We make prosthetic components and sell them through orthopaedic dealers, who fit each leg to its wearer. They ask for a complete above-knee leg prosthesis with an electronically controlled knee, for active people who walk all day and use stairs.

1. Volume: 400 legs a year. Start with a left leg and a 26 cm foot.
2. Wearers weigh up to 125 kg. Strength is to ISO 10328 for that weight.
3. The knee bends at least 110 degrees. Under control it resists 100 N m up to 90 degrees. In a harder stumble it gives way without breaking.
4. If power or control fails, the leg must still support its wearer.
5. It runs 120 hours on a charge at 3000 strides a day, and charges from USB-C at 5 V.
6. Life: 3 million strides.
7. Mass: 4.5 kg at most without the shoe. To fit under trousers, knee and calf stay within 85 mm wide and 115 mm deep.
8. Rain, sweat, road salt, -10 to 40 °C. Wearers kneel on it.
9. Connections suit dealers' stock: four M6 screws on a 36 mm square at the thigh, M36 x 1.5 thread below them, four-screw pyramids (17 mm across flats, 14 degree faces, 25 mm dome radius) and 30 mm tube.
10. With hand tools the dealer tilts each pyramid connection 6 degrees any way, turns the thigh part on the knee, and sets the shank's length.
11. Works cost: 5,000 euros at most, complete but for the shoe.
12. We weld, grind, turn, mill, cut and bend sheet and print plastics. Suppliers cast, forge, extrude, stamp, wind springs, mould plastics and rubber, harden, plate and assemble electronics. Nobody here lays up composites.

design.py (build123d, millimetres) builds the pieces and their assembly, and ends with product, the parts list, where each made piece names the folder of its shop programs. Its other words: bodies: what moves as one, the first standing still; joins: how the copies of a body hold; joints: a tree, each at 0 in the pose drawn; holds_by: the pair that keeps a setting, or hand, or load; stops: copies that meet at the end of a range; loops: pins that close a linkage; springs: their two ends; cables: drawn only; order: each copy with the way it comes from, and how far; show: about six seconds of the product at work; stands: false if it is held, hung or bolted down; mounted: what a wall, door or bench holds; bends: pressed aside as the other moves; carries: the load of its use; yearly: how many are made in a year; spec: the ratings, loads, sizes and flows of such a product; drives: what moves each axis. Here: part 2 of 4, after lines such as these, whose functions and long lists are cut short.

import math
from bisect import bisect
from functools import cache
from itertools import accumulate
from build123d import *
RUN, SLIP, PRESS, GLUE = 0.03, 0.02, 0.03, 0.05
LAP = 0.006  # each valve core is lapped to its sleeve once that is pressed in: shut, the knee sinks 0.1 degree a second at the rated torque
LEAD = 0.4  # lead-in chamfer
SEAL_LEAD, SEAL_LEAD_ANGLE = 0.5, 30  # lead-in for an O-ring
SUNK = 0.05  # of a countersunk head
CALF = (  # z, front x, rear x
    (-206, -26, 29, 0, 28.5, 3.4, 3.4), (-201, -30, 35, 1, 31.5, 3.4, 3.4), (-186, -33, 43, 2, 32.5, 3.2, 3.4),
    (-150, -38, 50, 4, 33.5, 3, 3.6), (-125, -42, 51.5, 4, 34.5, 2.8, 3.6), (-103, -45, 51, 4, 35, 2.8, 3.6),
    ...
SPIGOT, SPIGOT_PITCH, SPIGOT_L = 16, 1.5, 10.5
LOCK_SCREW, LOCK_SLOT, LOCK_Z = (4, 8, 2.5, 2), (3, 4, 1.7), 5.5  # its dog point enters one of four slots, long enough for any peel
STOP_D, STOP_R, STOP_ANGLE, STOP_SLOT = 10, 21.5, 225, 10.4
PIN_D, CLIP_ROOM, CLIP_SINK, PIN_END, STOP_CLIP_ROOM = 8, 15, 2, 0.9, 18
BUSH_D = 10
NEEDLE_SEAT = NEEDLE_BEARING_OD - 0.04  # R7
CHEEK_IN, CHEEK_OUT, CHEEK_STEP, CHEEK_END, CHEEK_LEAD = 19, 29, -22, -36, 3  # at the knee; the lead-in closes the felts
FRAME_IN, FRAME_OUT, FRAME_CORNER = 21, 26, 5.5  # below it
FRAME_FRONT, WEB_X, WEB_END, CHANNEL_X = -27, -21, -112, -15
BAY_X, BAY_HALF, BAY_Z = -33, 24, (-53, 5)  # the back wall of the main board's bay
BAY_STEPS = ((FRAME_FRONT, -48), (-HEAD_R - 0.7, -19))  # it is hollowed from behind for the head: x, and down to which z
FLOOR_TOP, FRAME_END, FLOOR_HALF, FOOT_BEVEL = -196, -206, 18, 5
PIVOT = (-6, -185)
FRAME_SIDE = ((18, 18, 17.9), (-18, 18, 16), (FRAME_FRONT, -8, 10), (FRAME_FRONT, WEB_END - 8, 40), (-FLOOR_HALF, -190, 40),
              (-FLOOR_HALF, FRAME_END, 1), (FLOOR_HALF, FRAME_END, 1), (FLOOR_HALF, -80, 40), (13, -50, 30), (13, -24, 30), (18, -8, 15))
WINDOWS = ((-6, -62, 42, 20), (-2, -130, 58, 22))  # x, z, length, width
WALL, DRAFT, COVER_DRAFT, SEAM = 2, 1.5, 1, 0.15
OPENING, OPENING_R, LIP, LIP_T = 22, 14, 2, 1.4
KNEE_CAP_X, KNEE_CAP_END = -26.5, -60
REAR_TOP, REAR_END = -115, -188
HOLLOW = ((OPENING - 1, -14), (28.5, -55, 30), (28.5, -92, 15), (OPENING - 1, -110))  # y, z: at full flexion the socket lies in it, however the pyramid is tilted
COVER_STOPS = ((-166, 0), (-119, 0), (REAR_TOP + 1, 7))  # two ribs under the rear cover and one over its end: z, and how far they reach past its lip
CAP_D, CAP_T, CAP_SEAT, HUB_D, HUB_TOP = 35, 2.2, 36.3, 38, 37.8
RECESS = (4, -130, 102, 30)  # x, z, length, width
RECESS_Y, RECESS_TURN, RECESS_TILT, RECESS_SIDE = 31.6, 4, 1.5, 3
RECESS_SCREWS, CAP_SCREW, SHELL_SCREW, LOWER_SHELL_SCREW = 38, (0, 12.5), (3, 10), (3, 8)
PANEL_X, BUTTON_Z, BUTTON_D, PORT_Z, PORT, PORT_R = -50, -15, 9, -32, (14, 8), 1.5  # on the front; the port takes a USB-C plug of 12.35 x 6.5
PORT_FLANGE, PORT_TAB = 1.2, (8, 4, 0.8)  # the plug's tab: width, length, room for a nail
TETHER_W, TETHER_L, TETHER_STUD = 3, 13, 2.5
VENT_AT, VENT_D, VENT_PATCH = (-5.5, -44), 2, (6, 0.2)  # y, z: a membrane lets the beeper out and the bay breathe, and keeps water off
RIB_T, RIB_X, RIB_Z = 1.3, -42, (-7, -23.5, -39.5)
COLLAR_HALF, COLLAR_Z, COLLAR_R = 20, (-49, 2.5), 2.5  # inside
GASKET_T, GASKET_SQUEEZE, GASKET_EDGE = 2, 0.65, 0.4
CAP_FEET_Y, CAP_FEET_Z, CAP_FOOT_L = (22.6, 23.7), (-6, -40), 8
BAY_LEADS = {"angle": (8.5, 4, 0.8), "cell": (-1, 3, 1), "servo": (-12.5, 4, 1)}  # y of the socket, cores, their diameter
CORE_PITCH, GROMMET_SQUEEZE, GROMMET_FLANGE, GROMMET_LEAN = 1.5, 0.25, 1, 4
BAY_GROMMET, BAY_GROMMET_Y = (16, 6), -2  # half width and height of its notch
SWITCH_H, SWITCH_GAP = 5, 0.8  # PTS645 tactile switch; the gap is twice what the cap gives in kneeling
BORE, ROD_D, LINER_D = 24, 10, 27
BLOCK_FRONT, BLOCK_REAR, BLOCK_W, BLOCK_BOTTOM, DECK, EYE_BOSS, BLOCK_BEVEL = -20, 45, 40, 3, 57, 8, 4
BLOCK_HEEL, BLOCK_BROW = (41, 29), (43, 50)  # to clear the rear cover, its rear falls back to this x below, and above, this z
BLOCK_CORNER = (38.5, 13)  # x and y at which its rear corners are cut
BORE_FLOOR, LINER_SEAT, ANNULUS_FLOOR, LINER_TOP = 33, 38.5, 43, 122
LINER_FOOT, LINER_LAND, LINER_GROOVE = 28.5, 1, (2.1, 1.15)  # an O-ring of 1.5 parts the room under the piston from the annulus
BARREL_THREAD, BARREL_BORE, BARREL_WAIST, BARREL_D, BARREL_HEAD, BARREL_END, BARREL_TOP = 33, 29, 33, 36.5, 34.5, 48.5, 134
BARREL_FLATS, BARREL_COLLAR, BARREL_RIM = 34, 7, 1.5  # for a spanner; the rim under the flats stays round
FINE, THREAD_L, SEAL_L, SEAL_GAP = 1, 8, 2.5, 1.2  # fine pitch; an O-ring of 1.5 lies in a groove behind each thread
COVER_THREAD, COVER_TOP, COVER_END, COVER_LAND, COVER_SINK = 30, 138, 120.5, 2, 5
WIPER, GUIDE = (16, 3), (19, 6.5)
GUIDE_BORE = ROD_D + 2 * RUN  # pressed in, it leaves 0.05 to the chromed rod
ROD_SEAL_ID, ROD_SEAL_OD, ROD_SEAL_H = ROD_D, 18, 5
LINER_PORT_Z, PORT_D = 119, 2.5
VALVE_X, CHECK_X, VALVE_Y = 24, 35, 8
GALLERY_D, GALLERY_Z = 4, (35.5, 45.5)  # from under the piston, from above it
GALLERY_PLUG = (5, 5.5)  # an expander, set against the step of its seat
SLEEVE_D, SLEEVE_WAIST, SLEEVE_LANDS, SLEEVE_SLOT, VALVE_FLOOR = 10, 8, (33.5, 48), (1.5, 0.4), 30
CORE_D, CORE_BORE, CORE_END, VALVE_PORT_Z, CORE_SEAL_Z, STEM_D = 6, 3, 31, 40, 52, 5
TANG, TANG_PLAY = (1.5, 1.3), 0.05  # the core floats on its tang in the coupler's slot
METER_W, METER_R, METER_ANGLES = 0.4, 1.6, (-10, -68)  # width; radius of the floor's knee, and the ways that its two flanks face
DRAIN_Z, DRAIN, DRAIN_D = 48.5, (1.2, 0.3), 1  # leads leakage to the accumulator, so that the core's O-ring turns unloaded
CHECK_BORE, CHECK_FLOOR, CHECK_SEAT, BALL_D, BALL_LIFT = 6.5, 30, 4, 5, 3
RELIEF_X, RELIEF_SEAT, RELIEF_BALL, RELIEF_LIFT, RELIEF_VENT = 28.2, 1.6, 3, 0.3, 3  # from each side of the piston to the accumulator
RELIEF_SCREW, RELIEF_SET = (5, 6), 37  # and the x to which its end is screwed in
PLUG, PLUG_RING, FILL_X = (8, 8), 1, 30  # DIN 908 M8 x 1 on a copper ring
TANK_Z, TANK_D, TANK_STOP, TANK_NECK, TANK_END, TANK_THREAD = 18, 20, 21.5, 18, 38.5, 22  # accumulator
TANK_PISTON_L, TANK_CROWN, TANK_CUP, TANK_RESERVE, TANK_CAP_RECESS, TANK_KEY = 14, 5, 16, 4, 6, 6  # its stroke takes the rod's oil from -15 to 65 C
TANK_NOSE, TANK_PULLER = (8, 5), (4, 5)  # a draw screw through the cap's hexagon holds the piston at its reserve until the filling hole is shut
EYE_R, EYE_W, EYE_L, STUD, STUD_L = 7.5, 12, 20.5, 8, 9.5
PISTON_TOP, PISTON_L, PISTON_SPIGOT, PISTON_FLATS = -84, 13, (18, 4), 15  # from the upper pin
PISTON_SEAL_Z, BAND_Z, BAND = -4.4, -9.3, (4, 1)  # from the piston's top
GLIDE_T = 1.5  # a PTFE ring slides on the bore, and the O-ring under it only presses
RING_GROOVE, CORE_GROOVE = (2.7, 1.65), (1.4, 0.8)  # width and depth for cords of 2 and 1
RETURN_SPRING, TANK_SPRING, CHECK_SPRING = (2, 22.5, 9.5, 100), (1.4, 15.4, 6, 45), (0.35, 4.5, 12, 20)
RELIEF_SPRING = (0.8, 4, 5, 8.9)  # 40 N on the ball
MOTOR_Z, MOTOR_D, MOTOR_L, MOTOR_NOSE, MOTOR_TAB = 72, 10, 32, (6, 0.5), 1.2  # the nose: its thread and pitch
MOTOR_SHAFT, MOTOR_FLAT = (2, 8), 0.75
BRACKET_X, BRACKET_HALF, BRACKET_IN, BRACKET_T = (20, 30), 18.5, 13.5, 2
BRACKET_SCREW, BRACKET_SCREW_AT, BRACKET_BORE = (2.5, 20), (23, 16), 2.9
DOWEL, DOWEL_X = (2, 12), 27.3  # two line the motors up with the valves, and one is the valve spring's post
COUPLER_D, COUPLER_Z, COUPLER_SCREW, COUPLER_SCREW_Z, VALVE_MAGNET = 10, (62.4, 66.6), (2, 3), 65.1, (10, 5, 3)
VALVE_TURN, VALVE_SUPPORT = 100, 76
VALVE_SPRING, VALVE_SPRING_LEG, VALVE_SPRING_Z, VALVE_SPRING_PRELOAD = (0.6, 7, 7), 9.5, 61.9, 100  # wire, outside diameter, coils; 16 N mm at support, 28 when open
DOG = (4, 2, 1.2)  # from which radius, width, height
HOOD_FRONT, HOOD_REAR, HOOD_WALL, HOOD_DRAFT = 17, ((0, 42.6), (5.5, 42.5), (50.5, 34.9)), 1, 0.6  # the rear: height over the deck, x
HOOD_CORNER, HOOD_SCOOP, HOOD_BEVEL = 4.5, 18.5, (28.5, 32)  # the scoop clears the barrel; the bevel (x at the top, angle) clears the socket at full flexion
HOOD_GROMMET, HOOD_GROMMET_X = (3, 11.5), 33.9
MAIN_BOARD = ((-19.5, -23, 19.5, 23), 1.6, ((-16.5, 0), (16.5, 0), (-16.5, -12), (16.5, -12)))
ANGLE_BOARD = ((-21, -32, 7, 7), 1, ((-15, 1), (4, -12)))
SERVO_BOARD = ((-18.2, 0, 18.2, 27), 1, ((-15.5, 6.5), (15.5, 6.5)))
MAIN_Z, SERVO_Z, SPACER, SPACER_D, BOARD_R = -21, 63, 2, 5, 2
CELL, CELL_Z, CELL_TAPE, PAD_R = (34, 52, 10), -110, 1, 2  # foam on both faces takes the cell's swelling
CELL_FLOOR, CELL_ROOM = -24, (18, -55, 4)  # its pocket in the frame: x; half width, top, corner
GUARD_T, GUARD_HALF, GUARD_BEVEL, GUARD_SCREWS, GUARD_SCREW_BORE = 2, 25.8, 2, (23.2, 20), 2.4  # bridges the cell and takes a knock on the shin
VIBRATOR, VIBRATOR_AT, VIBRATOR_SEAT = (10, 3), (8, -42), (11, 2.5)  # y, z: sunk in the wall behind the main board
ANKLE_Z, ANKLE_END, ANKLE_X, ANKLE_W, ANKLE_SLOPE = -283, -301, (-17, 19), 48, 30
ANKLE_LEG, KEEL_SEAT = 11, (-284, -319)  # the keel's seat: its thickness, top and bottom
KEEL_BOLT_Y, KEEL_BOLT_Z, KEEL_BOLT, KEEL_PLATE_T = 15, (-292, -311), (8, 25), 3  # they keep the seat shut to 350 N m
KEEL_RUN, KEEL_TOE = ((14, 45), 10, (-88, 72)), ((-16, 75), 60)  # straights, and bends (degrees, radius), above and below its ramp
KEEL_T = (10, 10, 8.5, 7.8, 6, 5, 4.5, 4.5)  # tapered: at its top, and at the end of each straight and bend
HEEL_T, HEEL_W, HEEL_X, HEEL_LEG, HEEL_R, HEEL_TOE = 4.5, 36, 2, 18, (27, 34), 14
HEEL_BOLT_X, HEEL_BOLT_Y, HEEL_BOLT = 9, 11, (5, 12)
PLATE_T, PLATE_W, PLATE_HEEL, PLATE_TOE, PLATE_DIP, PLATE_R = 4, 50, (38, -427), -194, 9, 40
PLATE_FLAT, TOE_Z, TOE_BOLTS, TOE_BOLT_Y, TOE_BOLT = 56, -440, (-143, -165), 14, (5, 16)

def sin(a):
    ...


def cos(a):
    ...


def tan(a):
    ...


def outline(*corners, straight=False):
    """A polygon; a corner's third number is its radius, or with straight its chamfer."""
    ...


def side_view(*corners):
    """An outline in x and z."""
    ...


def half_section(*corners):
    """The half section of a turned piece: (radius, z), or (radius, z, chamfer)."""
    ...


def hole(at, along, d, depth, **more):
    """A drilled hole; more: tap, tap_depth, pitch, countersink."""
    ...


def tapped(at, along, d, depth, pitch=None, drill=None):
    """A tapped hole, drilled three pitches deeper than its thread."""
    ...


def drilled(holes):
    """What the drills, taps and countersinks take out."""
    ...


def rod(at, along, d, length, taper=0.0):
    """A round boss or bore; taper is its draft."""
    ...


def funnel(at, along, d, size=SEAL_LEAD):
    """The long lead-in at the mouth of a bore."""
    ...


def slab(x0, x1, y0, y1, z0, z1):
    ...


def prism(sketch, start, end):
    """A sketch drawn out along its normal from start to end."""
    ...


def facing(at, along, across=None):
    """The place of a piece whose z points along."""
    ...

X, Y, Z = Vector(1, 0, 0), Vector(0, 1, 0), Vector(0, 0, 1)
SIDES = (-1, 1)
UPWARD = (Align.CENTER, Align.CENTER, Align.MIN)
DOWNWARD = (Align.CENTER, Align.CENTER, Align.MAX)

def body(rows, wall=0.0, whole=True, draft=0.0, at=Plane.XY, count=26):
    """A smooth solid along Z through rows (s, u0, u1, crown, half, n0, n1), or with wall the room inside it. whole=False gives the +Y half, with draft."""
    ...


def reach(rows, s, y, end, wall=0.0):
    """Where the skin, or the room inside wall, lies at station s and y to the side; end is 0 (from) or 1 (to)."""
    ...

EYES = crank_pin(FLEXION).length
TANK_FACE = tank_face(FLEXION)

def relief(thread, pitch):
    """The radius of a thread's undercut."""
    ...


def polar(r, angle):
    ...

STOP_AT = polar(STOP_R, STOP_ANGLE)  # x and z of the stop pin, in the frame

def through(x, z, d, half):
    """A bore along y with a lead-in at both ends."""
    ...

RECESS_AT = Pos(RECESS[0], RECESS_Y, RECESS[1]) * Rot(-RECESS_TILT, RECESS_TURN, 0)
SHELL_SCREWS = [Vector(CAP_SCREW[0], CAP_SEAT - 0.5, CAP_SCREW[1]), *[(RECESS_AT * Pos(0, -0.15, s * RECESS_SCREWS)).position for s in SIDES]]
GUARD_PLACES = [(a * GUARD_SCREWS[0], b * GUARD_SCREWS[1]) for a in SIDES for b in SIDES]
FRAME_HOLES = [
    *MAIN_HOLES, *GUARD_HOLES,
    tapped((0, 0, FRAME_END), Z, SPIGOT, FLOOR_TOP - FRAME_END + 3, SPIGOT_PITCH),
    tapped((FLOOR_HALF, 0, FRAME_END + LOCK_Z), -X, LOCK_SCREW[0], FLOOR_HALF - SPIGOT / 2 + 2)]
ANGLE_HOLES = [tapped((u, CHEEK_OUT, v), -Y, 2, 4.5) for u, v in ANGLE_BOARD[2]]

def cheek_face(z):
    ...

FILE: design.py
def channel(top, bottom, top_r=0.0):
    """The frame's channel seen from behind, as corners (y, z): narrow between the cheeks, wider round the damper."""
    neck = [(CHEEK_IN, top), (CHEEK_IN, CHEEK_END, 6), (FRAME_IN, CHEEK_END - 8, 8)] if top > CHEEK_END else [(FRAME_IN, top, top_r)]
    half = [*neck, (FRAME_IN, bottom, FRAME_CORNER)]
    return (*half, *[(-c[0], *c[1:]) for c in half[::-1]])


def opening(half, top, bottom, r, top_r=0.0):
    return (half, top, top_r), (half, bottom, r), (-half, bottom, r), (-half, top, top_r)


# What is milled out from behind: outline, the x at which it begins, and that of its floor
FRAME_POCKETS = (
    (channel(30, FLOOR_TOP), FLOOR_HALF, CHANNEL_X),
    (opening(CHEEK_IN, 30, WEB_END - 10, FRAME_CORNER), CHANNEL_X, WEB_X),
    *[(opening(CHEEK_IN, 30, z, FRAME_CORNER), start, x) for start, (x, z) in zip((WEB_X, BAY_STEPS[0][0]), BAY_STEPS)],
    (channel(WEB_END, FLOOR_TOP, FRAME_CORNER), CHANNEL_X, FRAME_FRONT - 0.5))
BAY_SIDE = ((0, FRAME_SIDE[1][1]), FRAME_SIDE[1], (BAY_X, BAY_Z[1]), (BAY_X, BAY_Z[0]), (0, BAY_Z[0]))
CELL_POCKET = opening(*CELL_ROOM[:2], WEB_END - 10, CELL_ROOM[2], CELL_ROOM[2])


def opening_at(u, v, half_u, half_v, r):
    return tuple((u + a * half_u, v + b * half_v, r) for a, b in ((1, 1), (-1, 1), (-1, -1), (1, -1)))


def make_frame():
    with BuildPart() as frame:
        extrude(side_view(*FRAME_SIDE), CHEEK_OUT, both=True)
        for s in SIDES:
            flank = (FRAME_OUT, CHEEK_STEP), (FRAME_OUT, FRAME_END + FOOT_BEVEL), (FRAME_OUT - FOOT_BEVEL, FRAME_END), (40, FRAME_END), (40, CHEEK_STEP)
            extrude(Plane.YZ * outline(*[(s * y, z) for y, z in flank]), 40, both=True, mode=Mode.SUBTRACT)
        extrude(side_view(*BAY_SIDE), BAY_HALF, both=True)
        extrude(Plane.YZ.offset(CELL_FLOOR) * outline(*CELL_POCKET), 10, dir=-X, mode=Mode.SUBTRACT)
        for corners, _, floor in FRAME_POCKETS:
            extrude(Plane.YZ.offset(floor) * outline(*corners), 60, dir=X, mode=Mode.SUBTRACT)
        mouth = (FLOOR_HALF - CHEEK_LEAD, CHEEK_IN), (FLOOR_HALF, CHEEK_IN + CHEEK_LEAD * tan(SEAL_LEAD_ANGLE))
        extrude(outline(*mouth, *[(x, -y) for x, y in mouth[::-1]]), -CHEEK_STEP, both=True, mode=Mode.SUBTRACT)
        add(rod((BAY_X, *VIBRATOR_AT), X, *VIBRATOR_SEAT), mode=Mode.SUBTRACT)
        with BuildSketch(Plane.XZ):
            for x, z, length, width in WINDOWS:
                with Locations((x, z)):
                    SlotOverall(length, width, rotation=90)
        extrude(amount=CHEEK_OUT, both=True, mode=Mode.SUBTRACT)
        add([through(0, 0, NEEDLE_SEAT, CHEEK_OUT), through(*PIVOT, PIN_D, FRAME_OUT), through(STOP_AT.X, STOP_AT.Y, STOP_D, FRAME_OUT)], mode=Mode.SUBTRACT)
        add([rod((STOP_AT.X, s * FRAME_OUT, STOP_AT.Y), Y * s, STOP_CLIP_ROOM, CHEEK_OUT - FRAME_OUT) for s in SIDES], mode=Mode.SUBTRACT)
        add([rod((p.X, s * CHEEK_IN, p.Z), Y * s, SHELL_SCREW[0], 12) for p in SHELL_SCREWS for s in SIDES], mode=Mode.SUBTRACT)
        add(drilled(FRAME_HOLES + ANGLE_HOLES), mode=Mode.SUBTRACT)
    return frame.part


GUARD_IN = FRAME_FRONT - CELL_FLOOR + 2 * CELL_TAPE + CELL[2]


def make_cell_guard():
    inner, top = CELL_ROOM[0], GUARD_IN + GUARD_T
    half = (inner, GUARD_IN), (inner, 0), (GUARD_HALF, 0), (GUARD_HALF, GUARD_T), (inner + GUARD_T, GUARD_T), (inner + GUARD_T, top, GUARD_BEVEL)
    with BuildPart() as guard:
        extrude(half_section(*half, *[(-c[0], *c[1:]) for c in half[::-1]]), CELL[1] / 2, both=True)
        with Locations(*GUARD_PLACES):
            Cylinder(GUARD_SCREW_BORE / 2, GUARD_T, align=UPWARD, mode=Mode.SUBTRACT)
    return guard.part


# ---------------------------------------------------------------- shells and covers
def calf(wall=0.0):
    """The medial half of the calf's skin, or of the room inside wall."""
    return body(CALF, wall, False, DRAFT, count=34)


def slot(way, grow=0.0, top=40, start=0):
    """The front (-1) or rear (1) opening between the shells, with the draft of its cover."""
    end, rims = KNEE_CAP_END if way < 0 else REAR_END, []
    for x in (start, 70 * way):
        more = grow - (abs(x) + KNEE_CAP_X) * tan(COVER_DRAFT)
        rims.append((Plane.YZ.offset(x) * outline(*opening(OPENING + more, top, end - more, OPENING_R + more))).wire())
    return Solid.make_loft(rims, ruled=True)


def oval(grow, start, end):
    """The side recess from start to end above its floor, with its flanks leaning out."""
    length, width = RECESS[2:]
    faces = []
    for y in (start, end):
        more = 2 * (grow + (y - start) - RECESS_SIDE)
        with BuildSketch(Plane.XZ.offset(-y)) as rim:
            SlotOverall(length + more, width + more, rotation=90)
        faces.append(rim.sketch.wire())
    return RECESS_AT * Solid.make_loft(faces, ruled=True)


@cache
def shell_outside():
    """The medial shell as the mould's cavity forms it."""
    with BuildPart() as outside:
        add(calf())
        add(rod((0, HUB_TOP, 0), -Y, HUB_D, 5, -DRAFT))
        add([rod((0, CAP_SEAT, 0), Y, CAP_D + 2 * SEAM, 3, -DRAFT), oval(0, 0, 6)], mode=Mode.SUBTRACT)
        for p in SHELL_SCREWS:
            deep = p.Y - cheek_face(p.Z)
            screw_hole = half_section((0, -1), (3.45, -1), (3.4, 0), (1.75, 1.65), (1.7, deep), (0, deep))
            add(facing(p, -Y) * Solid.revolve(screw_hole.face(), 360, Axis.Z), mode=Mode.SUBTRACT)
    return outside.part


@cache
def shell_inside():
    """The room in the medial shell, round its pads, screw bosses and the ribs that the rear cover rests on."""
    with BuildPart() as room:
        add(calf(WALL))
        add([oval(0.8, -WALL, 4), rod((0, CAP_SEAT - WALL, 0), Y, HUB_D, 4, -DRAFT)], mode=Mode.SUBTRACT)
        add([rod((p.X, cheek_face(p.Z), p.Z), Y, 7, 9, -DRAFT) for p in SHELL_SCREWS], mode=Mode.SUBTRACT)
        for z, past in COVER_STOPS:
            x = reach(CALF, z, OPENING + LIP, 1, WALL + SEAM + LIP_T) - 0.9
            rib = Plane.YZ * outline((OPENING, z - 0.5), (40, z - 0.7), (40, z + 0.7), (OPENING, z + 0.5))
            flank = Plane.XY * outline((x + past, OPENING), (x - 0.3, 40), (x - 12, 40), (x - 3, OPENING))
            add(prism(rib, -60, 60) & prism(flank, z - 1, z + 1), mode=Mode.SUBTRACT)
    return room.part


def shell_openings():
    x, y, wider = FLOOR_HALF + 0.3, FRAME_OUT - FOOT_BEVEL + WALL + 1, 0.4
    foot = prism(outline((x + wider, 0), (x, y, 0.5), (-x, y, 0.5), (-x - wider, 0)), FRAME_END - 40, FRAME_END + FOOT_BEVEL)
    return [slot(-1), slot(1), prism(Plane.YZ * outline(*HOLLOW), cover_limits(1)["start"], 70), foot]


@cache
def make_medial_shell():
    with BuildPart() as shell:
        add(shell_outside())
        add(shell_inside(), mode=Mode.SUBTRACT)
        add(shell_openings(), mode=Mode.SUBTRACT)
    return shell.part


def make_lateral_shell():
    with BuildPart() as shell:
        mirror(make_medial_shell(), about=Plane.XZ)
    return shell.part


def cover_limits(way):
    return dict(start=KNEE_CAP_X) if way < 0 else dict(top=REAR_TOP, start=15)


def both_halves(half):
    return half + half.mirror(Plane.XZ)


@cache
def cover_outside(way):
    """A cover's face, and its lip that lies under the rims of the shells."""
    limits = cover_limits(way)
    return both_halves((calf() & slot(way, -SEAM, **limits)) + (calf(WALL + SEAM) & slot(way, LIP, **limits)))


@cache
def cover_inside(way):
    limits = cover_limits(way)
    return both_halves((calf(WALL + SEAM + LIP_T) & slot(way, LIP, **limits)) + (calf(WALL) & slot(way, -LIP, **limits)))


def make_rear_cover():
    with BuildPart() as cover:
        add(cover_outside(1))
        add(cover_inside(1), mode=Mode.SUBTRACT)
    return cover.part


TETHER_Z = PORT_Z - TETHER_L
BOARD_FACE = BAY_X - SPACER - MAIN_BOARD[1]
COLLAR_X = BAY_X - GASKET_T + GASKET_SQUEEZE


def panel(grow, x0, x1):
    """The flat field of the knee cap that holds the button and the charging port."""
    field = opening(10 + grow, BUTTON_Z + 8 + grow, TETHER_Z - 4 - grow, 6 + grow, 6 + grow)
    return prism(Plane.YZ * outline(*field), x0, x1)


def port(grow):
    return outline(*opening_at(0, 0, PORT[0] / 2 + grow, PORT[1] / 2 + grow, max(PORT_R + grow, 0.5)))


def panel_cuts():
    holes = [rod((PANEL_X + WALL, y, z), -X, d, 10) for y, z, d in ((0, BUTTON_Z, BUTTON_D), (0, TETHER_Z, TETHER_STUD), (*VENT_AT, VENT_D))]
    return [panel(0, -60, PANEL_X), prism(Pos(0, 0, PORT_Z) * (Plane.YZ * port(0)), -60, PANEL_X + WALL), *holes]


def drawn_forward(x, corners, draft=0.6):
    """A rib or wall of the knee cap from x forward; corners gives its outline, grown by the draft."""
    return Solid.make_loft([(Plane.YZ.offset(at) * outline(*corners((x - at) * tan(draft)))).wire() for at in (x, -60)], ruled=True)


def collar(grow):
    return opening(COLLAR_HALF + grow, COLLAR_Z[1] + grow, COLLAR_Z[0] - grow, COLLAR_R + grow, COLLAR_R + grow)


def notch(sizes, grow=0.0):
    """The notch for a grommet, standing on the rim of its wall."""
    half, height = sizes[0] + grow, sizes[1] + grow
    top = half - height * tan(GROMMET_LEAN)
    return outline((half, 0), (top, height, 1 + grow), (-top, height, 1 + grow), (-half, 0))


def grommet(sizes, wall, cores):
    """Fills a notch in a wall that begins at z = 0, with a flange under it; cores: x, y, diameter."""
    with BuildPart() as part:
        extrude(notch(sizes, GROMMET_SQUEEZE), wall + GROMMET_FLANGE / 2, dir=Z)
        extrude(notch(sizes, GROMMET_FLANGE), GROMMET_FLANGE, dir=-Z)
        add([rod((x, y, -GROMMET_FLANGE), Z, d, wall + 2 * GROMMET_FLANGE) for x, y, d in cores], mode=Mode.SUBTRACT)
    return part.part


def side_by_side(middle, count, pitch=CORE_PITCH):
    return [middle + (k - (count - 1) / 2) * pitch for k in range(count)]


BAY_GROMMET_AT = facing((COLLAR_X, BAY_GROMMET_Y, COLLAR_Z[0] + 0.1), -Z, -Y)
BAY_CORE_X = BOARD_FACE - 1


def make_bay_grommet():
    return grommet(BAY_GROMMET, WALL + 0.1, [(BAY_GROMMET_Y - y, COLLAR_X - BAY_CORE_X, d) for middle, count, d in BAY_LEADS.values() for y in side_by_side(middle, count)])


def make_bay_gasket():
    with BuildPart() as gasket:
        with BuildSketch():
            add(outline(*collar(WALL + GASKET_EDGE)))
            add(outline(*collar(-GASKET_EDGE)), mode=Mode.SUBTRACT)
        extrude(amount=GASKET_T)
    return gasket.part


@cache
def knee_cap_inside():
    """The room in the knee cap, round its collar, ribs and feet."""
    (near, far), half = CAP_FEET_Y, CAP_FOOT_L / 2
    with BuildPart() as supports:
        add(drawn_forward(COLLAR_X, lambda more: collar(WALL + more)))
        for s, z in ((s, z) for s in SIDES for z in CAP_FEET_Z):
            add(drawn_forward(COLLAR_X - GASKET_T / 2, lambda more: opening_at(s * (COLLAR_HALF + far) / 2, z, (far - COLLAR_HALF) / 2, half + more, 0)))
            add(slab(COLLAR_X - GASKET_T / 2, BAY_X, *sorted((s * near, s * far)), z - half, z + half))
        add(drawn_forward(COLLAR_X, lambda more: collar(-more)), mode=Mode.SUBTRACT)
        add(BAY_GROMMET_AT * Solid.extrude(Pos(0, 0, -1) * notch(BAY_GROMMET).face(), Z * (WALL + 2)), mode=Mode.SUBTRACT)
        add([drawn_forward(RIB_X, lambda more: opening_at(0, z, COLLAR_HALF + WALL / 2, RIB_T / 2 + more, 0)) for z in RIB_Z])
        add(panel(1.5, -60, PANEL_X + WALL))
    return cover_inside(-1) - supports.part


def make_knee_cap():
    with BuildPart() as cap:
        add(cover_outside(-1))
        add(knee_cap_inside(), mode=Mode.SUBTRACT)
        add(panel_cuts(), mode=Mode.SUBTRACT)
    return cap.part


def make_side_cap():
    r = CAP_D / 2
    with BuildPart() as cap:
        revolve(half_section((0, 0), (r, 0, 0.2), (r, CAP_T - 1), (r - 2.5, CAP_T), (0, CAP_T)), Axis.Z)
    return cap.part


BUTTON_STEM = BOARD_FACE - SWITCH_H - SWITCH_GAP - (PANEL_X + WALL)


def make_button():
    """A sealed boot: it is pressed into the knee cap from inside, lies flush in the sunken field, and its stem reaches the switch."""
    r = BUTTON_D / 2 + 0.15
    with BuildPart() as button:
        revolve(half_section((0, -BUTTON_STEM), (1.8, -BUTTON_STEM), (2.2, WALL - 1), (r - 0.9, WALL - 1), (r - 0.8, -1), (r + 2, -1), (r + 2, 0), (r, 0), (r, WALL, 0.4), (0, WALL)), Axis.Z)
    return button.part


def port_tab(low, high):
    width, length, _ = PORT_TAB
    edge = -PORT[1] / 2 - 1.5
    return Solid.extrude((Plane.XY.offset(low) * outline(*opening(width / 2, edge + 2, edge - length, 3))).face(), Z * (high - low))


def make_port_plug():
    """A nail lifts its tab, and it stays on the knee cap by a strap with a barbed stud."""
    stud, behind = TETHER_STUD / 2, -WALL - 0.1
    with BuildPart() as plug:
        for grow, start, end in ((0.15, 0, behind), (0.45, behind, behind - 1.1)):  # the collar, and the bead that springs out behind the wall
            with BuildSketch(Plane.XY.offset(start)):
                add(port(grow))
                add(port(-1.5), mode=Mode.SUBTRACT)
            extrude(amount=start - end, dir=-Z)
        chamfer(plug.faces().sort_by(Axis.Z)[0].outer_wire().edges(), 0.7)
        extrude(port(1.5), PORT_FLANGE, dir=Z)
        add(port_tab(PORT_TAB[2], PORT_TAB[2] + PORT_FLANGE))
        add(slab(-TETHER_W / 2, TETHER_W / 2, 0, TETHER_L, 0, PORT_FLANGE))
        barb = half_section((0, behind - 2), (stud - 0.3, behind - 2), (stud + 0.6, behind - 0.4), (stud + 0.6, behind), (stud + 0.15, behind), (stud + 0.15, 0), (3, 0), (3, PORT_FLANGE), (0, PORT_FLANGE))
        add(Pos(0, TETHER_L) * Solid.revolve(barb.face(), 360, Axis.Z))
    return plug.part


# ---------------------------------------------------------------- damper
VALVES = [(VALVE_X, s * VALVE_Y) for s in SIDES]  # flexion, extension
CHECKS = [(CHECK_X, s * VALVE_Y) for s in SIDES]
BLOCK_PLAN = tuple((x, s * y, r) for s in SIDES for x, y, r in ((BLOCK_FRONT, BLOCK_W / 2, 7), (BLOCK_CORNER[0], BLOCK_W / 2, 1), (BLOCK_REAR, BLOCK_CORNER[1], 2))[::-s])
BLOCK_SIDE = ((BLOCK_FRONT - 2, DECK), (BLOCK_FRONT - 2, BLOCK_BOTTOM), (-EYE_BOSS - 2, BLOCK_BOTTOM, 5.5), (-EYE_BOSS + 1.5, -EYE_BOSS, 6.5),
              (EYE_BOSS - 1.5, -EYE_BOSS, 6.5), (EYE_BOSS + 2, BLOCK_BOTTOM, 5.5), (BLOCK_HEEL[0] - BLOCK_BEVEL, BLOCK_BOTTOM),
              (BLOCK_HEEL[0], BLOCK_BOTTOM + BLOCK_BEVEL), (BLOCK_REAR, BLOCK_HEEL[1]), (BLOCK_REAR, BLOCK_BROW[1]), (BLOCK_BROW[0], DECK))
# Steps of the main bore, from the deck down: diameter, floor
BLOCK_BORES = ((BARREL_THREAD + 1, DECK - SEAL_L), (BARREL_THREAD - FINE, ANNULUS_FLOOR), (LINER_FOOT, LINER_SEAT), (BORE, BORE_FLOOR))
# Steps of the accumulator's bore, from the front: diameter, floor
TANK_BORES = ((TANK_THREAD - FINE, BLOCK_FRONT + THREAD_L + 3), (TANK_D, TANK_STOP), (TANK_NECK, TANK_END))
BRACKET_SCREWS = [tapped((BRACKET_SCREW_AT[0], s * BRACKET_SCREW_AT[1], DECK), -Z, BRACKET_SCREW[0], BRACKET_SCREW[1] - MOTOR_Z + DECK + 1) for s in SIDES]
PLUG_HOLES = [tapped((x, y, DECK), -Z, PLUG[0], PLUG[1] + 0.5, FINE, drill=PLUG[1] + 2) for x, y in CHECKS]
CHECK_HOLES = [hole((x, y, DECK), -Z, d, DECK - z) for x, y in CHECKS for d, z in ((CHECK_BORE, CHECK_FLOOR), (CHECK_SEAT, TANK_Z))]
OUTLETS = [hole((x, y, DECK), -Z, GALLERY_D, DECK - TANK_Z) for x, y in VALVES]
GALLERIES = [hole((BLOCK_REAR, y, z), -X, GALLERY_D, BLOCK_REAR - end) for (x, y), z, end in zip(VALVES, GALLERY_Z, (6, 12))]
GALLERY_SEATS = [dict(h, d=GALLERY_PLUG[0], depth=GALLERY_PLUG[1] - (GALLERY_PLUG[0] - GALLERY_D) / 2 / tan(59)) for h in GALLERIES]
FILL_HOLE = tapped((FILL_X, 0, BLOCK_BOTTOM), Z, PLUG[0], PLUG[1] + 1.5, FINE, drill=PLUG[1] + 3)
SEAT_Z = CHECK_FLOOR - (CHECK_BORE - CHECK_SEAT) / 2 / tan(59)
BALL_Z = SEAT_Z + math.sqrt(BALL_D**2 - CHECK_SEAT**2) / 2
DOWEL_PLACES = [*[(DOWEL_X, s * BRACKET_SCREW_AT[1]) for s in SIDES], (VALVE_X, 0)]
DOWEL_DEPTH = DOWEL[1] / 2 + 1
# The relief valves, level with the galleries: their chambers, the seats' holes from under and above the piston, and their common vent, which is drilled through the filling hole
RELIEF_HOLES = [*[tapped((BLOCK_REAR, 0, z), -X, RELIEF_SCREW[0], BLOCK_REAR - RELIEF_SET + 1.5, drill=BLOCK_REAR - RELIEF_X) for z in GALLERY_Z],
                *[hole((RELIEF_X, 0, z), -X, RELIEF_SEAT, RELIEF_X - BORE / 2 + 1) for z in GALLERY_Z], hole((FILL_X, 0, TANK_Z), Z, RELIEF_VENT, GALLERY_Z[1] - TANK_Z)]
RELIEF_BALL_X = RELIEF_X - (RELIEF_HOLES[0]["d"] - RELIEF_SEAT) / 2 / tan(59) + math.sqrt(RELIEF_BALL**2 - RELIEF_SEAT**2) / 2
# Lead-ins: place, direction, bore, size
DECK_FUNNELS = (((0, 0, DECK), -Z, BLOCK_BORES[0][0], SEAL_LEAD), ((0, 0, ANNULUS_FLOOR), -Z, LINER_FOOT, SEAL_LEAD), *[((x, y, DECK), -Z, SLEEVE_D, 0.25) for x, y in VALVES])
TANK_FUNNEL = (TANK_BORES[0][1], 0, TANK_Z), X, TANK_D, SEAL_LEAD


def make_valve_block():
    with BuildPart() as block:
        extrude(Plane.XY.offset(-EYE_BOSS) * outline(*BLOCK_PLAN), DECK + EYE_BOSS, dir=Z)
        extrude(side_view(*BLOCK_SIDE), BLOCK_W, both=True, mode=Mode.INTERSECT)
        add(through(0, 0, BUSH_D, BLOCK_W / 2), mode=Mode.SUBTRACT)
        for d, z in (*BLOCK_BORES, (BARREL_THREAD, DECK - SEAL_L - THREAD_L)):
            add(rod((0, 0, DECK), -Z, d, DECK - z), mode=Mode.SUBTRACT)
        for d, x in (*TANK_BORES, (TANK_THREAD, BLOCK_FRONT + THREAD_L + 1.5)):
            add(rod((BLOCK_FRONT, 0, TANK_Z), X, d, x - BLOCK_FRONT), mode=Mode.SUBTRACT)
        add([rod((x, y, DECK), -Z, SLEEVE_D, DECK - VALVE_FLOOR) for x, y in VALVES], mode=Mode.SUBTRACT)
        for holes in (PLUG_HOLES + BRACKET_SCREWS + OUTLETS, CHECK_HOLES[::2], CHECK_HOLES[1::2], GALLERIES + [FILL_HOLE], GALLERY_SEATS, RELIEF_HOLES[:2], RELIEF_HOLES[2:]):
            add(drilled(holes), mode=Mode.SUBTRACT)
        add(drilled([hole((x, y, DECK), -Z, DOWEL[0], DOWEL_DEPTH) for x, y in DOWEL_PLACES]), mode=Mode.SUBTRACT)
        add([funnel(*sizes) for sizes in (*DECK_FUNNELS, TANK_FUNNEL)], mode=Mode.SUBTRACT)
    return block.part


def sealed_thread(d):
    """The radius of the relief in which a thread's O-ring lies, and of the counterbore round it."""
    return (d + 1) / 2 - SEAL_GAP, (d + 1) / 2


def make_barrel():
    r, waist, bore, low = BARREL_D / 2, BARREL_WAIST / 2, BARREL_BORE / 2, BARREL_THREAD / 2
    neck, mouth, top = sealed_thread(BARREL_THREAD)[0], sealed_thread(COVER_THREAD)[1], BARREL_TOP - COVER_SINK
    with BuildPart() as barrel:
        revolve(half_section(
            (bore, BARREL_END), (low, BARREL_END, 0.6), (low, DECK - SEAL_L), (neck, DECK - SEAL_L), (neck, DECK), (r, DECK), (r, DECK + BARREL_COLLAR),
            (waist, DECK + 2 * BARREL_COLLAR - BARREL_RIM), (waist, BARREL_TOP - 16), (BARREL_HEAD / 2, BARREL_TOP - 14), (BARREL_HEAD / 2, BARREL_TOP, 0.3), (mouth, BARREL_TOP), (mouth, top),
            (COVER_THREAD / 2, top), (COVER_THREAD / 2, top - THREAD_L), (bore, top - THREAD_L)), Axis.Z)
        add(funnel((0, 0, BARREL_TOP), -Z, 2 * mouth), mode=Mode.SUBTRACT)
        add([slab(-r, r, *sorted((s * BARREL_FLATS / 2, s * BARREL_D)), DECK + BARREL_RIM, DECK + 2 * BARREL_COLLAR) for s in SIDES], mode=Mode.SUBTRACT)
    return barrel.part


LINER_PORTS = [hole((s * LINER_D / 2, 0, LINER_PORT_Z), X * -s, PORT_D, 3) for s in SIDES] + [hole((0, s * LINER_D / 2, LINER_PORT_Z), Y * -s, PORT_D, 3) for s in SIDES]


LINER_SEAL_Z = LINER_SEAT + LINER_LAND + LINER_GROOVE[0] / 2


def groove(r, z, width, depth):
    """The four corners of a groove in the radius r, going up."""
    return (r, z - width / 2), (r - depth, z - width / 2), (r - depth, z + width / 2), (r, z + width / 2)


def make_liner_tube():
    r, foot, top = LINER_D / 2, (LINER_FOOT - RUN) / 2, 2 * LINER_SEAL_Z - LINER_SEAT
    with BuildPart() as tube:
        revolve(half_section(
            (BORE / 2, LINER_SEAT), (foot, LINER_SEAT, 0.3), *groove(foot, LINER_SEAL_Z, *LINER_GROOVE), (foot, top), (r, top + foot - r), (r, LINER_TOP), (BORE / 2, LINER_TOP, LEAD)), Axis.Z)
        add(drilled(LINER_PORTS), mode=Mode.SUBTRACT)
    return tube.part


COVER_GAP = 0.6  # the cover bottoms on the liner tube, not on the barrel; its land keeps the O-ring out of this gap
COVER_GROOVE = BARREL_TOP - COVER_LAND - SEAL_L, BARREL_TOP - COVER_LAND

SEAL_TOP = COVER_END + GUIDE[1] + ROD_SEAL_H + 1
COVER_KEYS = [hole((0, s * 13, COVER_TOP), -Z, 3, 2) for s in SIDES]  # for a pin spanner


def make_cylinder_cover():
    r, (neck, mouth), spigot = COVER_THREAD / 2, sealed_thread(COVER_THREAD), (BORE - 2 * RUN) / 2  # the guide's press swells the spigot
    (low, high), land, lip = COVER_GROOVE, mouth - RUN, ROD_D / 2 + 0.1
    with BuildPart() as cover:
        revolve(half_section(
            (GUIDE[0] / 2, COVER_END, 0.3), (spigot, COVER_END, 0.3), (spigot, LINER_TOP), (r - 1, LINER_TOP), (r - 1, low - THREAD_L + 1),
            (r, low - THREAD_L + 2), (r, low), (neck, low), (neck, high), (land, high), (land, BARREL_TOP + COVER_GAP), (BARREL_HEAD / 2, BARREL_TOP + COVER_GAP),
            (BARREL_HEAD / 2, COVER_TOP, 1), (WIPER[0] / 2, COVER_TOP, 0.3), (WIPER[0] / 2, COVER_TOP - WIPER[1]), (lip, COVER_TOP - WIPER[1]),
            (lip, SEAL_TOP), (ROD_SEAL_OD / 2, SEAL_TOP), (ROD_SEAL_OD / 2, COVER_END + GUIDE[1]), (GUIDE[0] / 2, COVER_END + GUIDE[1])), Axis.Z)
        add(drilled(COVER_KEYS), mode=Mode.SUBTRACT)
    return cover.part


def make_rod_guide():
    r = (GUIDE[0] + 2 * PRESS) / 2
    with BuildPart() as guide:
        revolve(half_section((GUIDE_BORE / 2, 0, LEAD), (r, 0), (r, GUIDE[1], LEAD), (GUIDE_BORE / 2, GUIDE[1])), Axis.Z)
    return guide.part


PISTON_HOLE = tapped((0, 0, 0), -Z, STUD, STUD_L + 1.5, FINE, drill=STUD_L + 3)  # blind, so that no oil passes along the thread


def make_piston():
    r, (spigot, low) = BORE / 2 - 0.05, PISTON_SPIGOT
    with BuildPart() as piston:
        revolve(half_section(
            (0, -PISTON_L - low), (spigot / 2, -PISTON_L - low, 0.6), (spigot / 2, -PISTON_L), (r, -PISTON_L, LEAD),
            *groove(r, BAND_Z, BAND[0], BAND[1] - 0.05), *groove(r, PISTON_SEAL_Z, RING_GROOVE[0], RING_GROOVE[1] + GLIDE_T),
            (r, -2), (r - 2, 0), (0, 0)), Axis.Z)
        add(drilled([PISTON_HOLE]), mode=Mode.SUBTRACT)
        add([slab(-r, r, *sorted((s * PISTON_FLATS / 2, s * r)), -PISTON_L - low, -PISTON_L) for s in SIDES], mode=Mode.SUBTRACT)  # to tighten it and the eye against each other
    return piston.part


def make_piston_rod():
    r, stud, neck = (ROD_D - RUN) / 2, STUD / 2, relief(STUD, FINE)
    end = lambda z, way: [(r, z, 0.3), (neck, z), (neck, z + way * 1.5), (stud, z + way * 1.5), (stud, z + way * STUD_L, 0.7), (0, z + way * STUD_L)]
    with BuildPart() as piston_rod:
        revolve(half_section(*end(PISTON_TOP, -1)[::-1], *end(-EYE_L, 1)), Axis.Z)
    return piston_rod.part


EYE_SIDE = ((-EYE_W / 2, -EYE_L, 0.5), (EYE_W / 2, -EYE_L, 0.5), (EYE_W / 2, -9, 8), (EYE_R, -4, 7), (EYE_R, EYE_R, EYE_R), (-EYE_R, EYE_R, EYE_R), (-EYE_R, -4, 7), (-EYE_W / 2, -9, 8))
EYE_HOLE = tapped((0, 0, -EYE_L), Z, STUD, STUD_L + 1.5, FINE, drill=STUD_L + 3)


def make_rod_eye():
    with BuildPart() as eye:
        extrude(side_view(*EYE_SIDE), EYE_W / 2, both=True)
        add([through(0, 0, BUSH_D, EYE_W / 2), *drilled([EYE_HOLE])], mode=Mode.SUBTRACT)
    return eye.part


VALVE_PORT = hole((SLEEVE_D / 2, 0, VALVE_PORT_Z), -X, PORT_D, SLEEVE_D)


def make_valve_sleeve():
    r, (low, high) = (SLEEVE_D + PRESS) / 2, SLEEVE_LANDS
    with BuildPart() as sleeve:
        revolve(half_section((CORE_D / 2, VALVE_FLOOR), (r, VALVE_FLOOR, LEAD), *groove(r, (low + high) / 2, high - low, r - SLEEVE_WAIST / 2), (r, DECK), (CORE_D / 2, DECK, LEAD)), Axis.Z)
        add(drilled([VALVE_PORT]), mode=Mode.SUBTRACT)
        with Locations((0, 0, DECK)):
            Box(2 * SLEEVE_D, *SLEEVE_SLOT, align=DOWNWARD, mode=Mode.SUBTRACT)  # in line with the ports: the press clocks it by this
    return sleeve.part


TANG_Z, STEM_TOP = COUPLER_Z[0] - 0.1, COUPLER_Z[0] + TANG[1]  # the tang bears on the floor of the coupler's slot
CORE_HOLE = hole((0, 0, CORE_END), Z, CORE_BORE, DRAIN_Z + DRAIN_D - CORE_END)
DRAIN_HOLE = hole((CORE_D / 2, 0, DRAIN_Z), -X, DRAIN_D, CORE_D / 2)


def meter_point(angle, out=0.0, along=0.0):
    """A point of a metering slit's floor where it faces angle, or out from it and along its tangent."""
    end = METER_ANGLES[1]
    knee = Vector(cos(end), sin(end)) * (CORE_D / 2 - METER_R)
    return knee + Vector(cos(angle), sin(angle)) * (METER_R + out) + Vector(sin(angle), -cos(angle)) * along


def metering_slit():
    first, last = METER_ANGLES
    corner = meter_point(first, along=METER_R * tan((first - last) / 2))
    points = meter_point(last, along=1), meter_point(last, CORE_D, 1), meter_point(first, CORE_D, -CORE_D), meter_point(first, along=-CORE_D)
    floor = outline((corner.X, corner.Y, METER_R), *[(p.X, p.Y) for p in points])
    return prism(Plane.XY.offset(VALVE_PORT_Z) * floor, -METER_W / 2, METER_W / 2)


def make_valve_core():
    r, stem, tang = (CORE_D - LAP) / 2, STEM_D / 2, (TANG[0] - TANG_PLAY) / 2
    grooves = *groove(r, DRAIN_Z, *DRAIN), *groove(r, CORE_SEAL_Z, CORE_GROOVE[0], r - CORE_D / 2 + CORE_GROOVE[1])
    with BuildPart() as core:
        revolve(half_section((0, CORE_END), (r, CORE_END, 0.3), *grooves, (r, DECK), (stem, DECK), (stem, STEM_TOP, 0.3), (0, STEM_TOP)), Axis.Z)
        with PolarLocations(0, 2):
            add(metering_slit(), mode=Mode.SUBTRACT)
        add([slab(*sorted((s * tang, s * r)), -r, r, TANG_Z, STEM_TOP) for s in SIDES], mode=Mode.SUBTRACT)
        for cut in drilled([CORE_HOLE, VALVE_PORT, DRAIN_HOLE]):
            add(cut, mode=Mode.SUBTRACT)
    return core.part


COUPLER_HOLE = tapped((COUPLER_D / 2, 0, COUPLER_SCREW_Z), -X, COUPLER_SCREW[0], COUPLER_D / 2 - 0.1, drill=COUPLER_D / 2 + 0.5)
# The valve spring's legs: the lower one lies on the far side of the post, and the dog has carried the upper one away from its near side
POST_ANGLE = math.degrees(math.asin((DOWEL[0] + VALVE_SPRING[0]) / 2 / VALVE_Y))
VALVE_SPRING_LEGS = (90 + POST_ANGLE, DECK + VALVE_SPRING[0] / 2), (90 - POST_ANGLE - VALVE_SUPPORT, VALVE_SPRING_Z)


def dog():
    """The coupler's dog, seen from above and carried on past its rim."""
    near, far = VALVE_SPRING[0] / 2, VALVE_SPRING[0] / 2 + DOG[1]
    return Rot(0, 0, VALVE_SPRING_LEGS[1][0]) * outline((DOG[0], near), (COUPLER_D, near), (COUPLER_D, far), (DOG[0], far))


def make_coupler():
    r, bore, neck, (low, high) = COUPLER_D / 2, MOTOR_SHAFT[0] / 2, VALVE_MAGNET[1] / 2 - GLUE / 2, COUPLER_Z
    with BuildPart() as coupler:
        revolve(half_section((bore, low), (r, low), (r, high), (neck, high), (neck, high + VALVE_MAGNET[2], 0.2), (bore, high + VALVE_MAGNET[2], 0.3)), Axis.Z)
        add(Solid.extrude((Pos(0, 0, low) * dog()).face(), -Z * DOG[2]) & rod((0, 0, low), -Z, COUPLER_D, DOG[2]))
        add([slab(-TANG[0] / 2, TANG[0] / 2, -r, r, low, STEM_TOP), *drilled([COUPLER_HOLE])], mode=Mode.SUBTRACT)
    return coupler.part


def make_valve_spring():
    wire, outer, _ = VALVE_SPRING
    with BuildPart() as spring:
        with BuildSketch(Plane.XY.offset(DECK)):
            Circle(outer / 2)
            Circle(outer / 2 - wire, mode=Mode.SUBTRACT)
        extrude(amount=VALVE_SPRING_Z + wire / 2 - DECK)
        add([rod(polar(VALVE_SPRING_LEG, angle) + Z * z, polar(-1, angle), wire - 0.01, VALVE_SPRING_LEG - (outer - wire) / 2) for angle, z in VALVE_SPRING_LEGS])
    return spring.part


PULLER_HOLE = tapped((0, 0, -TANK_CROWN), Z, *TANK_PULLER)


def make_accumulator_piston():
    """Its crown is at z = 0, and the spring lies in its skirt. The nose keeps the puller's thread blind."""
    r, nose = TANK_D / 2 - 0.04, TANK_NOSE[0] / 2
    with BuildPart() as piston:
        revolve(half_section(
            (0, -TANK_CROWN), (TANK_CUP / 2, -TANK_CROWN), (TANK_CUP / 2, -TANK_PISTON_L, LEAD), (r, -TANK_PISTON_L, 0.3),
            *groove(r, -TANK_CROWN / 2, RING_GROOVE[0], RING_GROOVE[1] - 0.04), (r, 0, LEAD), (nose, 0), (nose, TANK_NOSE[1], 0.5), (0, TANK_NOSE[1])), Axis.Z)
        add(drilled([PULLER_HOLE]), mode=Mode.SUBTRACT)
    return piston.part


def make_accumulator_cap():
    """The hexagon takes the key and vents the spring's room."""
    r, neck = TANK_THREAD / 2, relief(TANK_THREAD, FINE)
    with BuildPart() as cap:
        revolve(half_section(
            (0, -1.5), (r + 1, -1.5, LEAD), (r + 1, 0), (neck, 0), (neck, 1.5), (r, 1.5), (r, THREAD_L, 0.7), (TANK_CUP / 2, THREAD_L),
            (TANK_CUP / 2, THREAD_L - TANK_CAP_RECESS), (0, THREAD_L - TANK_CAP_RECESS)), Axis.Z)
        with BuildSketch():
            RegularPolygon(TANK_KEY / 2, 6, major_radius=False)
        extrude(amount=THREAD_L, both=True, mode=Mode.SUBTRACT)
    return cap.part


RETURN_ENDS = BORE_FLOOR, EYES + PISTON_TOP - PISTON_L
TANK_ENDS = BLOCK_FRONT + THREAD_L - TANK_CAP_RECESS, TANK_FACE - TANK_CROWN
CHECK_ENDS = BALL_Z + math.sqrt((BALL_D / 2) ** 2 - (CHECK_SPRING[1] / 2 - CHECK_SPRING[0]) ** 2), DECK + PLUG_RING - PLUG[1]
RELIEF_ENDS = RELIEF_BALL_X + math.sqrt((RELIEF_BALL / 2) ** 2 - (RELIEF_SPRING[1] / 2 - RELIEF_SPRING[0]) ** 2), RELIEF_SET


def coil(spring, ends):
    wire, outer = spring[:2]
    with BuildPart() as part:
        with BuildSketch():
            Circle(outer / 2)
            Circle(outer / 2 - wire, mode=Mode.SUBTRACT)
        extrude(amount=ends[1] - ends[0])
    return part.part


def make_return_spring():
    return coil(RETURN_SPRING, RETURN_ENDS)


def make_accumulator_spring():
    return coil(TANK_SPRING, TANK_ENDS)


def make_check_spring():
    return coil(CHECK_SPRING, CHECK_ENDS)


def make_relief_spring():
    return coil(RELIEF_SPRING, RELIEF_ENDS)


SERVO_AT = facing((BRACKET_X[1] + SPACER, 0, SERVO_Z), X, Y)
MOTOR_HOLES = [tapped((x, y, MOTOR_Z), -Z, MOTOR_NOSE[0], BRACKET_T, MOTOR_NOSE[1]) for x, y in VALVES]
SERVO_HOLES = [tapped((BRACKET_X[1], u, SERVO_Z + v), -X, 2, 3.8, drill=4.5) for u, v in SERVO_BOARD[2]]
BRACKET_PLAN = opening_at(sum(BRACKET_X) / 2, 0, (BRACKET_X[1] - BRACKET_X[0]) / 2, BRACKET_HALF, 0.5)


def make_motor_bracket():
    with BuildPart() as bracket:
        extrude(Plane.XY.offset(DECK) * outline(*BRACKET_PLAN), MOTOR_Z - DECK, dir=Z)
        add(slab(*BRACKET_X, -BRACKET_IN, BRACKET_IN, DECK, MOTOR_Z - BRACKET_T), mode=Mode.SUBTRACT)
        add([rod(h["at"], Z, BRACKET_BORE, MOTOR_Z - DECK) for h in BRACKET_SCREWS], mode=Mode.SUBTRACT)
        add(drilled([*MOTOR_HOLES, *SERVO_HOLES, *[hole((x, y, DECK), Z, DOWEL[0], DOWEL_DEPTH) for x, y in DOWEL_PLACES[:2]]]), mode=Mode.SUBTRACT)
    return bracket.part


HOOD_H = HOOD_REAR[-1][0]
HOOD_GROMMET_AT = facing((HOOD_GROMMET_X, -BLOCK_W / 2, DECK), Y, -X)
HOOD_CORES = side_by_side(HOOD_GROMMET[1] - 4, BAY_LEADS["servo"][1])  # over the deck


def hood_body(wall):
    """The hood's outside, or the room inside wall, standing on z = 0."""
    rims = []
    for z, rear in HOOD_REAR:
        less = wall + z * tan(HOOD_DRAFT)
        half, corner = BLOCK_W / 2 - less, HOOD_CORNER - 0.6 * wall
        side = (HOOD_FRONT + less, half, 2 - less), (rear - wall - corner, half, 2 - wall), (rear - wall, half - corner, 2 - wall)
        rims.append((Plane.XY.offset(z) * outline(*side, *[(x, -y, r) for x, y, r in side[::-1]])).wire())
    x, angle = HOOD_BEVEL
    with BuildPart() as hood:
        add(Solid.make_loft(rims, ruled=True))
        add(rod((0, 0, 0), Z, 2 * (HOOD_SCOOP + wall), HOOD_H, -HOOD_DRAFT), mode=Mode.SUBTRACT)
        for way in (Z, Vector(cos(angle), 0, sin(angle))):
            add(facing((x, 0, HOOD_H), way, Y) * slab(-HOOD_H, HOOD_H, -HOOD_H, HOOD_H, -wall, HOOD_H), mode=Mode.SUBTRACT)
    return hood.part


def hood_notch():
    return Pos(0, 0, -DECK) * HOOD_GROMMET_AT * Solid.extrude(Pos(0, 0, -1) * notch(HOOD_GROMMET).face(), Z * (HOOD_WALL + 2))


def make_motor_hood():
    with BuildPart() as hood:
        add(hood_body(0))
        add([hood_body(HOOD_WALL), hood_notch()], mode=Mode.SUBTRACT)
    return hood.part


def make_hood_grommet():
    return grommet(HOOD_GROMMET, HOOD_WALL, [(0, y, BAY_LEADS["servo"][2]) for y in HOOD_CORES])


# ---------------------------------------------------------------- boards
def board(sizes):
    (x0, y0, x1, y1), thickness, holes = sizes
    with BuildPart() as part:
        with BuildSketch():
            with Locations(((x0 + x1) / 2, (y0 + y1) / 2)):
                RectangleRounded(x1 - x0, y1 - y0, BOARD_R)
            with Locations(*holes):
                Circle(1.1, mode=Mode.SUBTRACT)
        extrude(amount=thickness)
    return part.part


def make_main_board():
    return board(MAIN_BOARD)


def make_angle_board():
    return board(ANGLE_BOARD)


def make_servo_board():
    return board(SERVO_BOARD)


# ---------------------------------------------------------------- foot
def walk(start, heading, run):
    """The stations (middle point, heading) of a leaf. Heading 0 is down, 90 to the rear; bends get a station half way."""
    here, stations = Vector(start), [(Vector(start), heading)]
    for step in run:
        if isinstance(step, tuple):
            angle, r = step[0], math.copysign(step[1], step[0])
            centre = here + Vector(cos(heading), sin(heading)) * r
            stations += [(centre - Vector(cos(a), sin(a)) * r, a) for a in (heading + angle / 2, heading + angle)]
        else:
            stations.append((here + Vector(sin(heading), -cos(heading)) * step, heading))
        here, heading = stations[-1]
    return stations


def strip(start, heading, run, thickness):
    """The side view of a leaf; thickness is one number, or one for its start and for the end of each step."""
    ends = thickness if isinstance(thickness, tuple) else (thickness,) * (len(run) + 1)
    sizes = [ends[0], *[t for step, a, b in zip(run, ends, ends[1:]) for t in ([(a + b) / 2, b] if isinstance(step, tuple) else [b])]]
    faces = [[p + Vector(cos(a), sin(a)) * s * t / 2 for (p, a), t in zip(walk(start, heading, run), sizes)] for s in SIDES]
    with BuildSketch(Plane.XZ) as sketch:
        with BuildLine():
            for points in faces:
                k = 0
                for step in run:
                    bend = isinstance(step, tuple)
                    (ThreePointArc if bend else Line)(*points[k : k + 2 + bend])
                    k += 1 + bend
            Line(faces[0][0], faces[1][0])
            Line(faces[0][-1], faces[1][-1])
        make_face()
    return sketch.sketch


KEEL_FACE = ANKLE_X[0] - KEEL_T[0]
KEEL_TOP = ((ANKLE_X[0] - KEEL_T[0] / 2, KEEL_SEAT[0]), 0, (KEEL_SEAT[0] - KEEL_SEAT[1], *KEEL_RUN))
KEEL_RAMP = (walk(*KEEL_TOP[:2], KEEL_TOP[2] + KEEL_TOE)[-1][0].Y - TOE_Z - KEEL_T[-1] / 2) / cos(walk(*KEEL_TOP)[-1][1])
KEEL = (*KEEL_TOP[:2], (*KEEL_TOP[2], KEEL_RAMP, *KEEL_TOE), KEEL_T)
KEEL_TIP = walk(*KEEL[:3])[-1][0]
PLATE_RAMP = (PLATE_HEEL[1] - TOE_Z - 2 * PLATE_R * (1 - cos(PLATE_DIP))) / sin(PLATE_DIP)
PLATE_FORE = PLATE_HEEL[0] - PLATE_TOE - PLATE_FLAT - 2 * PLATE_R * sin(PLATE_DIP) - PLATE_RAMP * cos(PLATE_DIP)
PLATE = ((PLATE_HEEL[0], PLATE_HEEL[1] - PLATE_T / 2), -90, (PLATE_FLAT, (PLATE_DIP, PLATE_R), PLATE_RAMP, (-PLATE_DIP, PLATE_R), PLATE_FORE), PLATE_T)
HEEL_SEAT = facing((HEEL_X, 0, ANKLE_END), (-sin(ANKLE_SLOPE), 0, -cos(ANKLE_SLOPE)), (cos(ANKLE_SLOPE), 0, -sin(ANKLE_SLOPE)))
HEEL_START = (HEEL_SEAT * Pos(0, 0, HEEL_T / 2)).position
HEEL_TOP = ((HEEL_START.X, HEEL_START.Z), 90 - ANKLE_SLOPE, (HEEL_LEG, (ANKLE_SLOPE - 90, HEEL_R[0])))
HEEL_DROP = walk(*HEEL_TOP)[-1][0].Y - PLATE_HEEL[1] - HEEL_R[1] - HEEL_T / 2
HEEL = (*HEEL_TOP[:2], (*HEEL_TOP[2], HEEL_DROP, (-90, HEEL_R[1]), HEEL_TOE), HEEL_T)
HEEL_BOLTS = [HEEL_SEAT * Pos(HEEL_BOLT_X, s * HEEL_BOLT_Y, 0) for s in SIDES]
HEEL_HOLES = [hole(b.position, b.z_axis.direction, HEEL_BOLT[0] + 0.5, HEEL_T + 1) for b in HEEL_BOLTS]
TOE_PLACES = [(x, s * TOE_BOLT_Y) for x in TOE_BOLTS for s in SIDES]
KEEL_PLACES = [(s * KEEL_BOLT_Y, z) for z in KEEL_BOLT_Z for s in SIDES]
KEEL_HOLES = [*[hole((x, y, TOE_Z), Z, TOE_BOLT[0] + 0.5, KEEL_T[-1] + 1) for x, y in TOE_PLACES],
              *[hole((ANKLE_X[0], y, z), -X, KEEL_BOLT[0] + 0.5, KEEL_T[0] + 1) for y, z in KEEL_PLACES]]
KEEL_PLATE_AT = facing((KEEL_FACE, 0, sum(KEEL_SEAT) / 2), -X, -Y)
KEEL_PLATE_HOLES = [hole((y, z - sum(KEEL_SEAT) / 2, KEEL_PLATE_T), -Z, KEEL_BOLT[0] + 0.5, KEEL_PLATE_T + 1) for y, z in KEEL_PLACES]
PLATE_HOLES = [hole((x, y, TOE_Z - PLATE_T), Z, TOE_BOLT[0] + 0.5, PLATE_T + 1, countersink=2.24 * TOE_BOLT[0] + 2 * SUNK) for x, y in TOE_PLACES]
LEG_X = ANKLE_X[0] + ANKLE_LEG
ANKLE_SIDE = ((ANKLE_X[0], ANKLE_Z, 0.5), (ANKLE_X[0], KEEL_SEAT[1], 1), (LEG_X, KEEL_SEAT[1], 3), (LEG_X, ANKLE_END + (HEEL_X - LEG_X) * tan(ANKLE_SLOPE), 5.2),
              (ANKLE_X[1], ANKLE_END - (ANKLE_X[1] - HEEL_X) * tan(ANKLE_SLOPE), 1), (ANKLE_X[1], ANKLE_Z, 2))
ANKLE_HOLES = [
    tapped((0, 0, ANKLE_Z), -Z, SPIGOT, SPIGOT_L + 0.5, SPIGOT_PITCH, drill=SPIGOT_L + 3),
    *[tapped((ANKLE_X[0], y, z), X, KEEL_BOLT[0], KEEL_BOLT[1] - KEEL_T[0] - KEEL_PLATE_T + 2, drill=KEEL_BOLT[1] - KEEL_T[0] - KEEL_PLATE_T + 4) for y, z in KEEL_PLACES],
    *[tapped(b.position, -b.z_axis.direction, HEEL_BOLT[0], HEEL_BOLT[1] - HEEL_T + 1.5) for b in HEEL_BOLTS],
    tapped((ANKLE_X[1], 0, ANKLE_Z - LOCK_Z), -X, LOCK_SCREW[0], ANKLE_X[1] - SPIGOT / 2 + 2)]


def make_ankle_block():
    spigot = ANKLE_HOLES[0]
    with BuildPart() as block:
        extrude(side_view(*ANKLE_SIDE), ANKLE_W / 2, both=True)
        add([rod(spigot["at"], -Z, SPIGOT, spigot["tap_depth"]), rod(spigot["at"], -Z, spigot["d"], spigot["depth"])], mode=Mode.SUBTRACT)
        add(drilled(ANKLE_HOLES[1:]), mode=Mode.SUBTRACT)
    return block.part


def make_keel_plate():
    """Spreads the bolts' pull over the laminate."""
    with BuildPart() as plate:
        with BuildSketch():
            RectangleRounded(ANKLE_W, KEEL_SEAT[0] - KEEL_SEAT[1], 4)
        extrude(amount=KEEL_PLATE_T)
        add(drilled(KEEL_PLATE_HOLES), mode=Mode.SUBTRACT)
    return plate.part


def plan(toe, heel, width, toe_r, heel_r):
    """A foot spring seen from above."""
    return outline((toe, -width / 2, toe_r), (heel, -width / 2, heel_r), (heel, width / 2, heel_r), (toe, width / 2, toe_r))


KEEL_TOE_R, PLATE_END_R = 10, 20
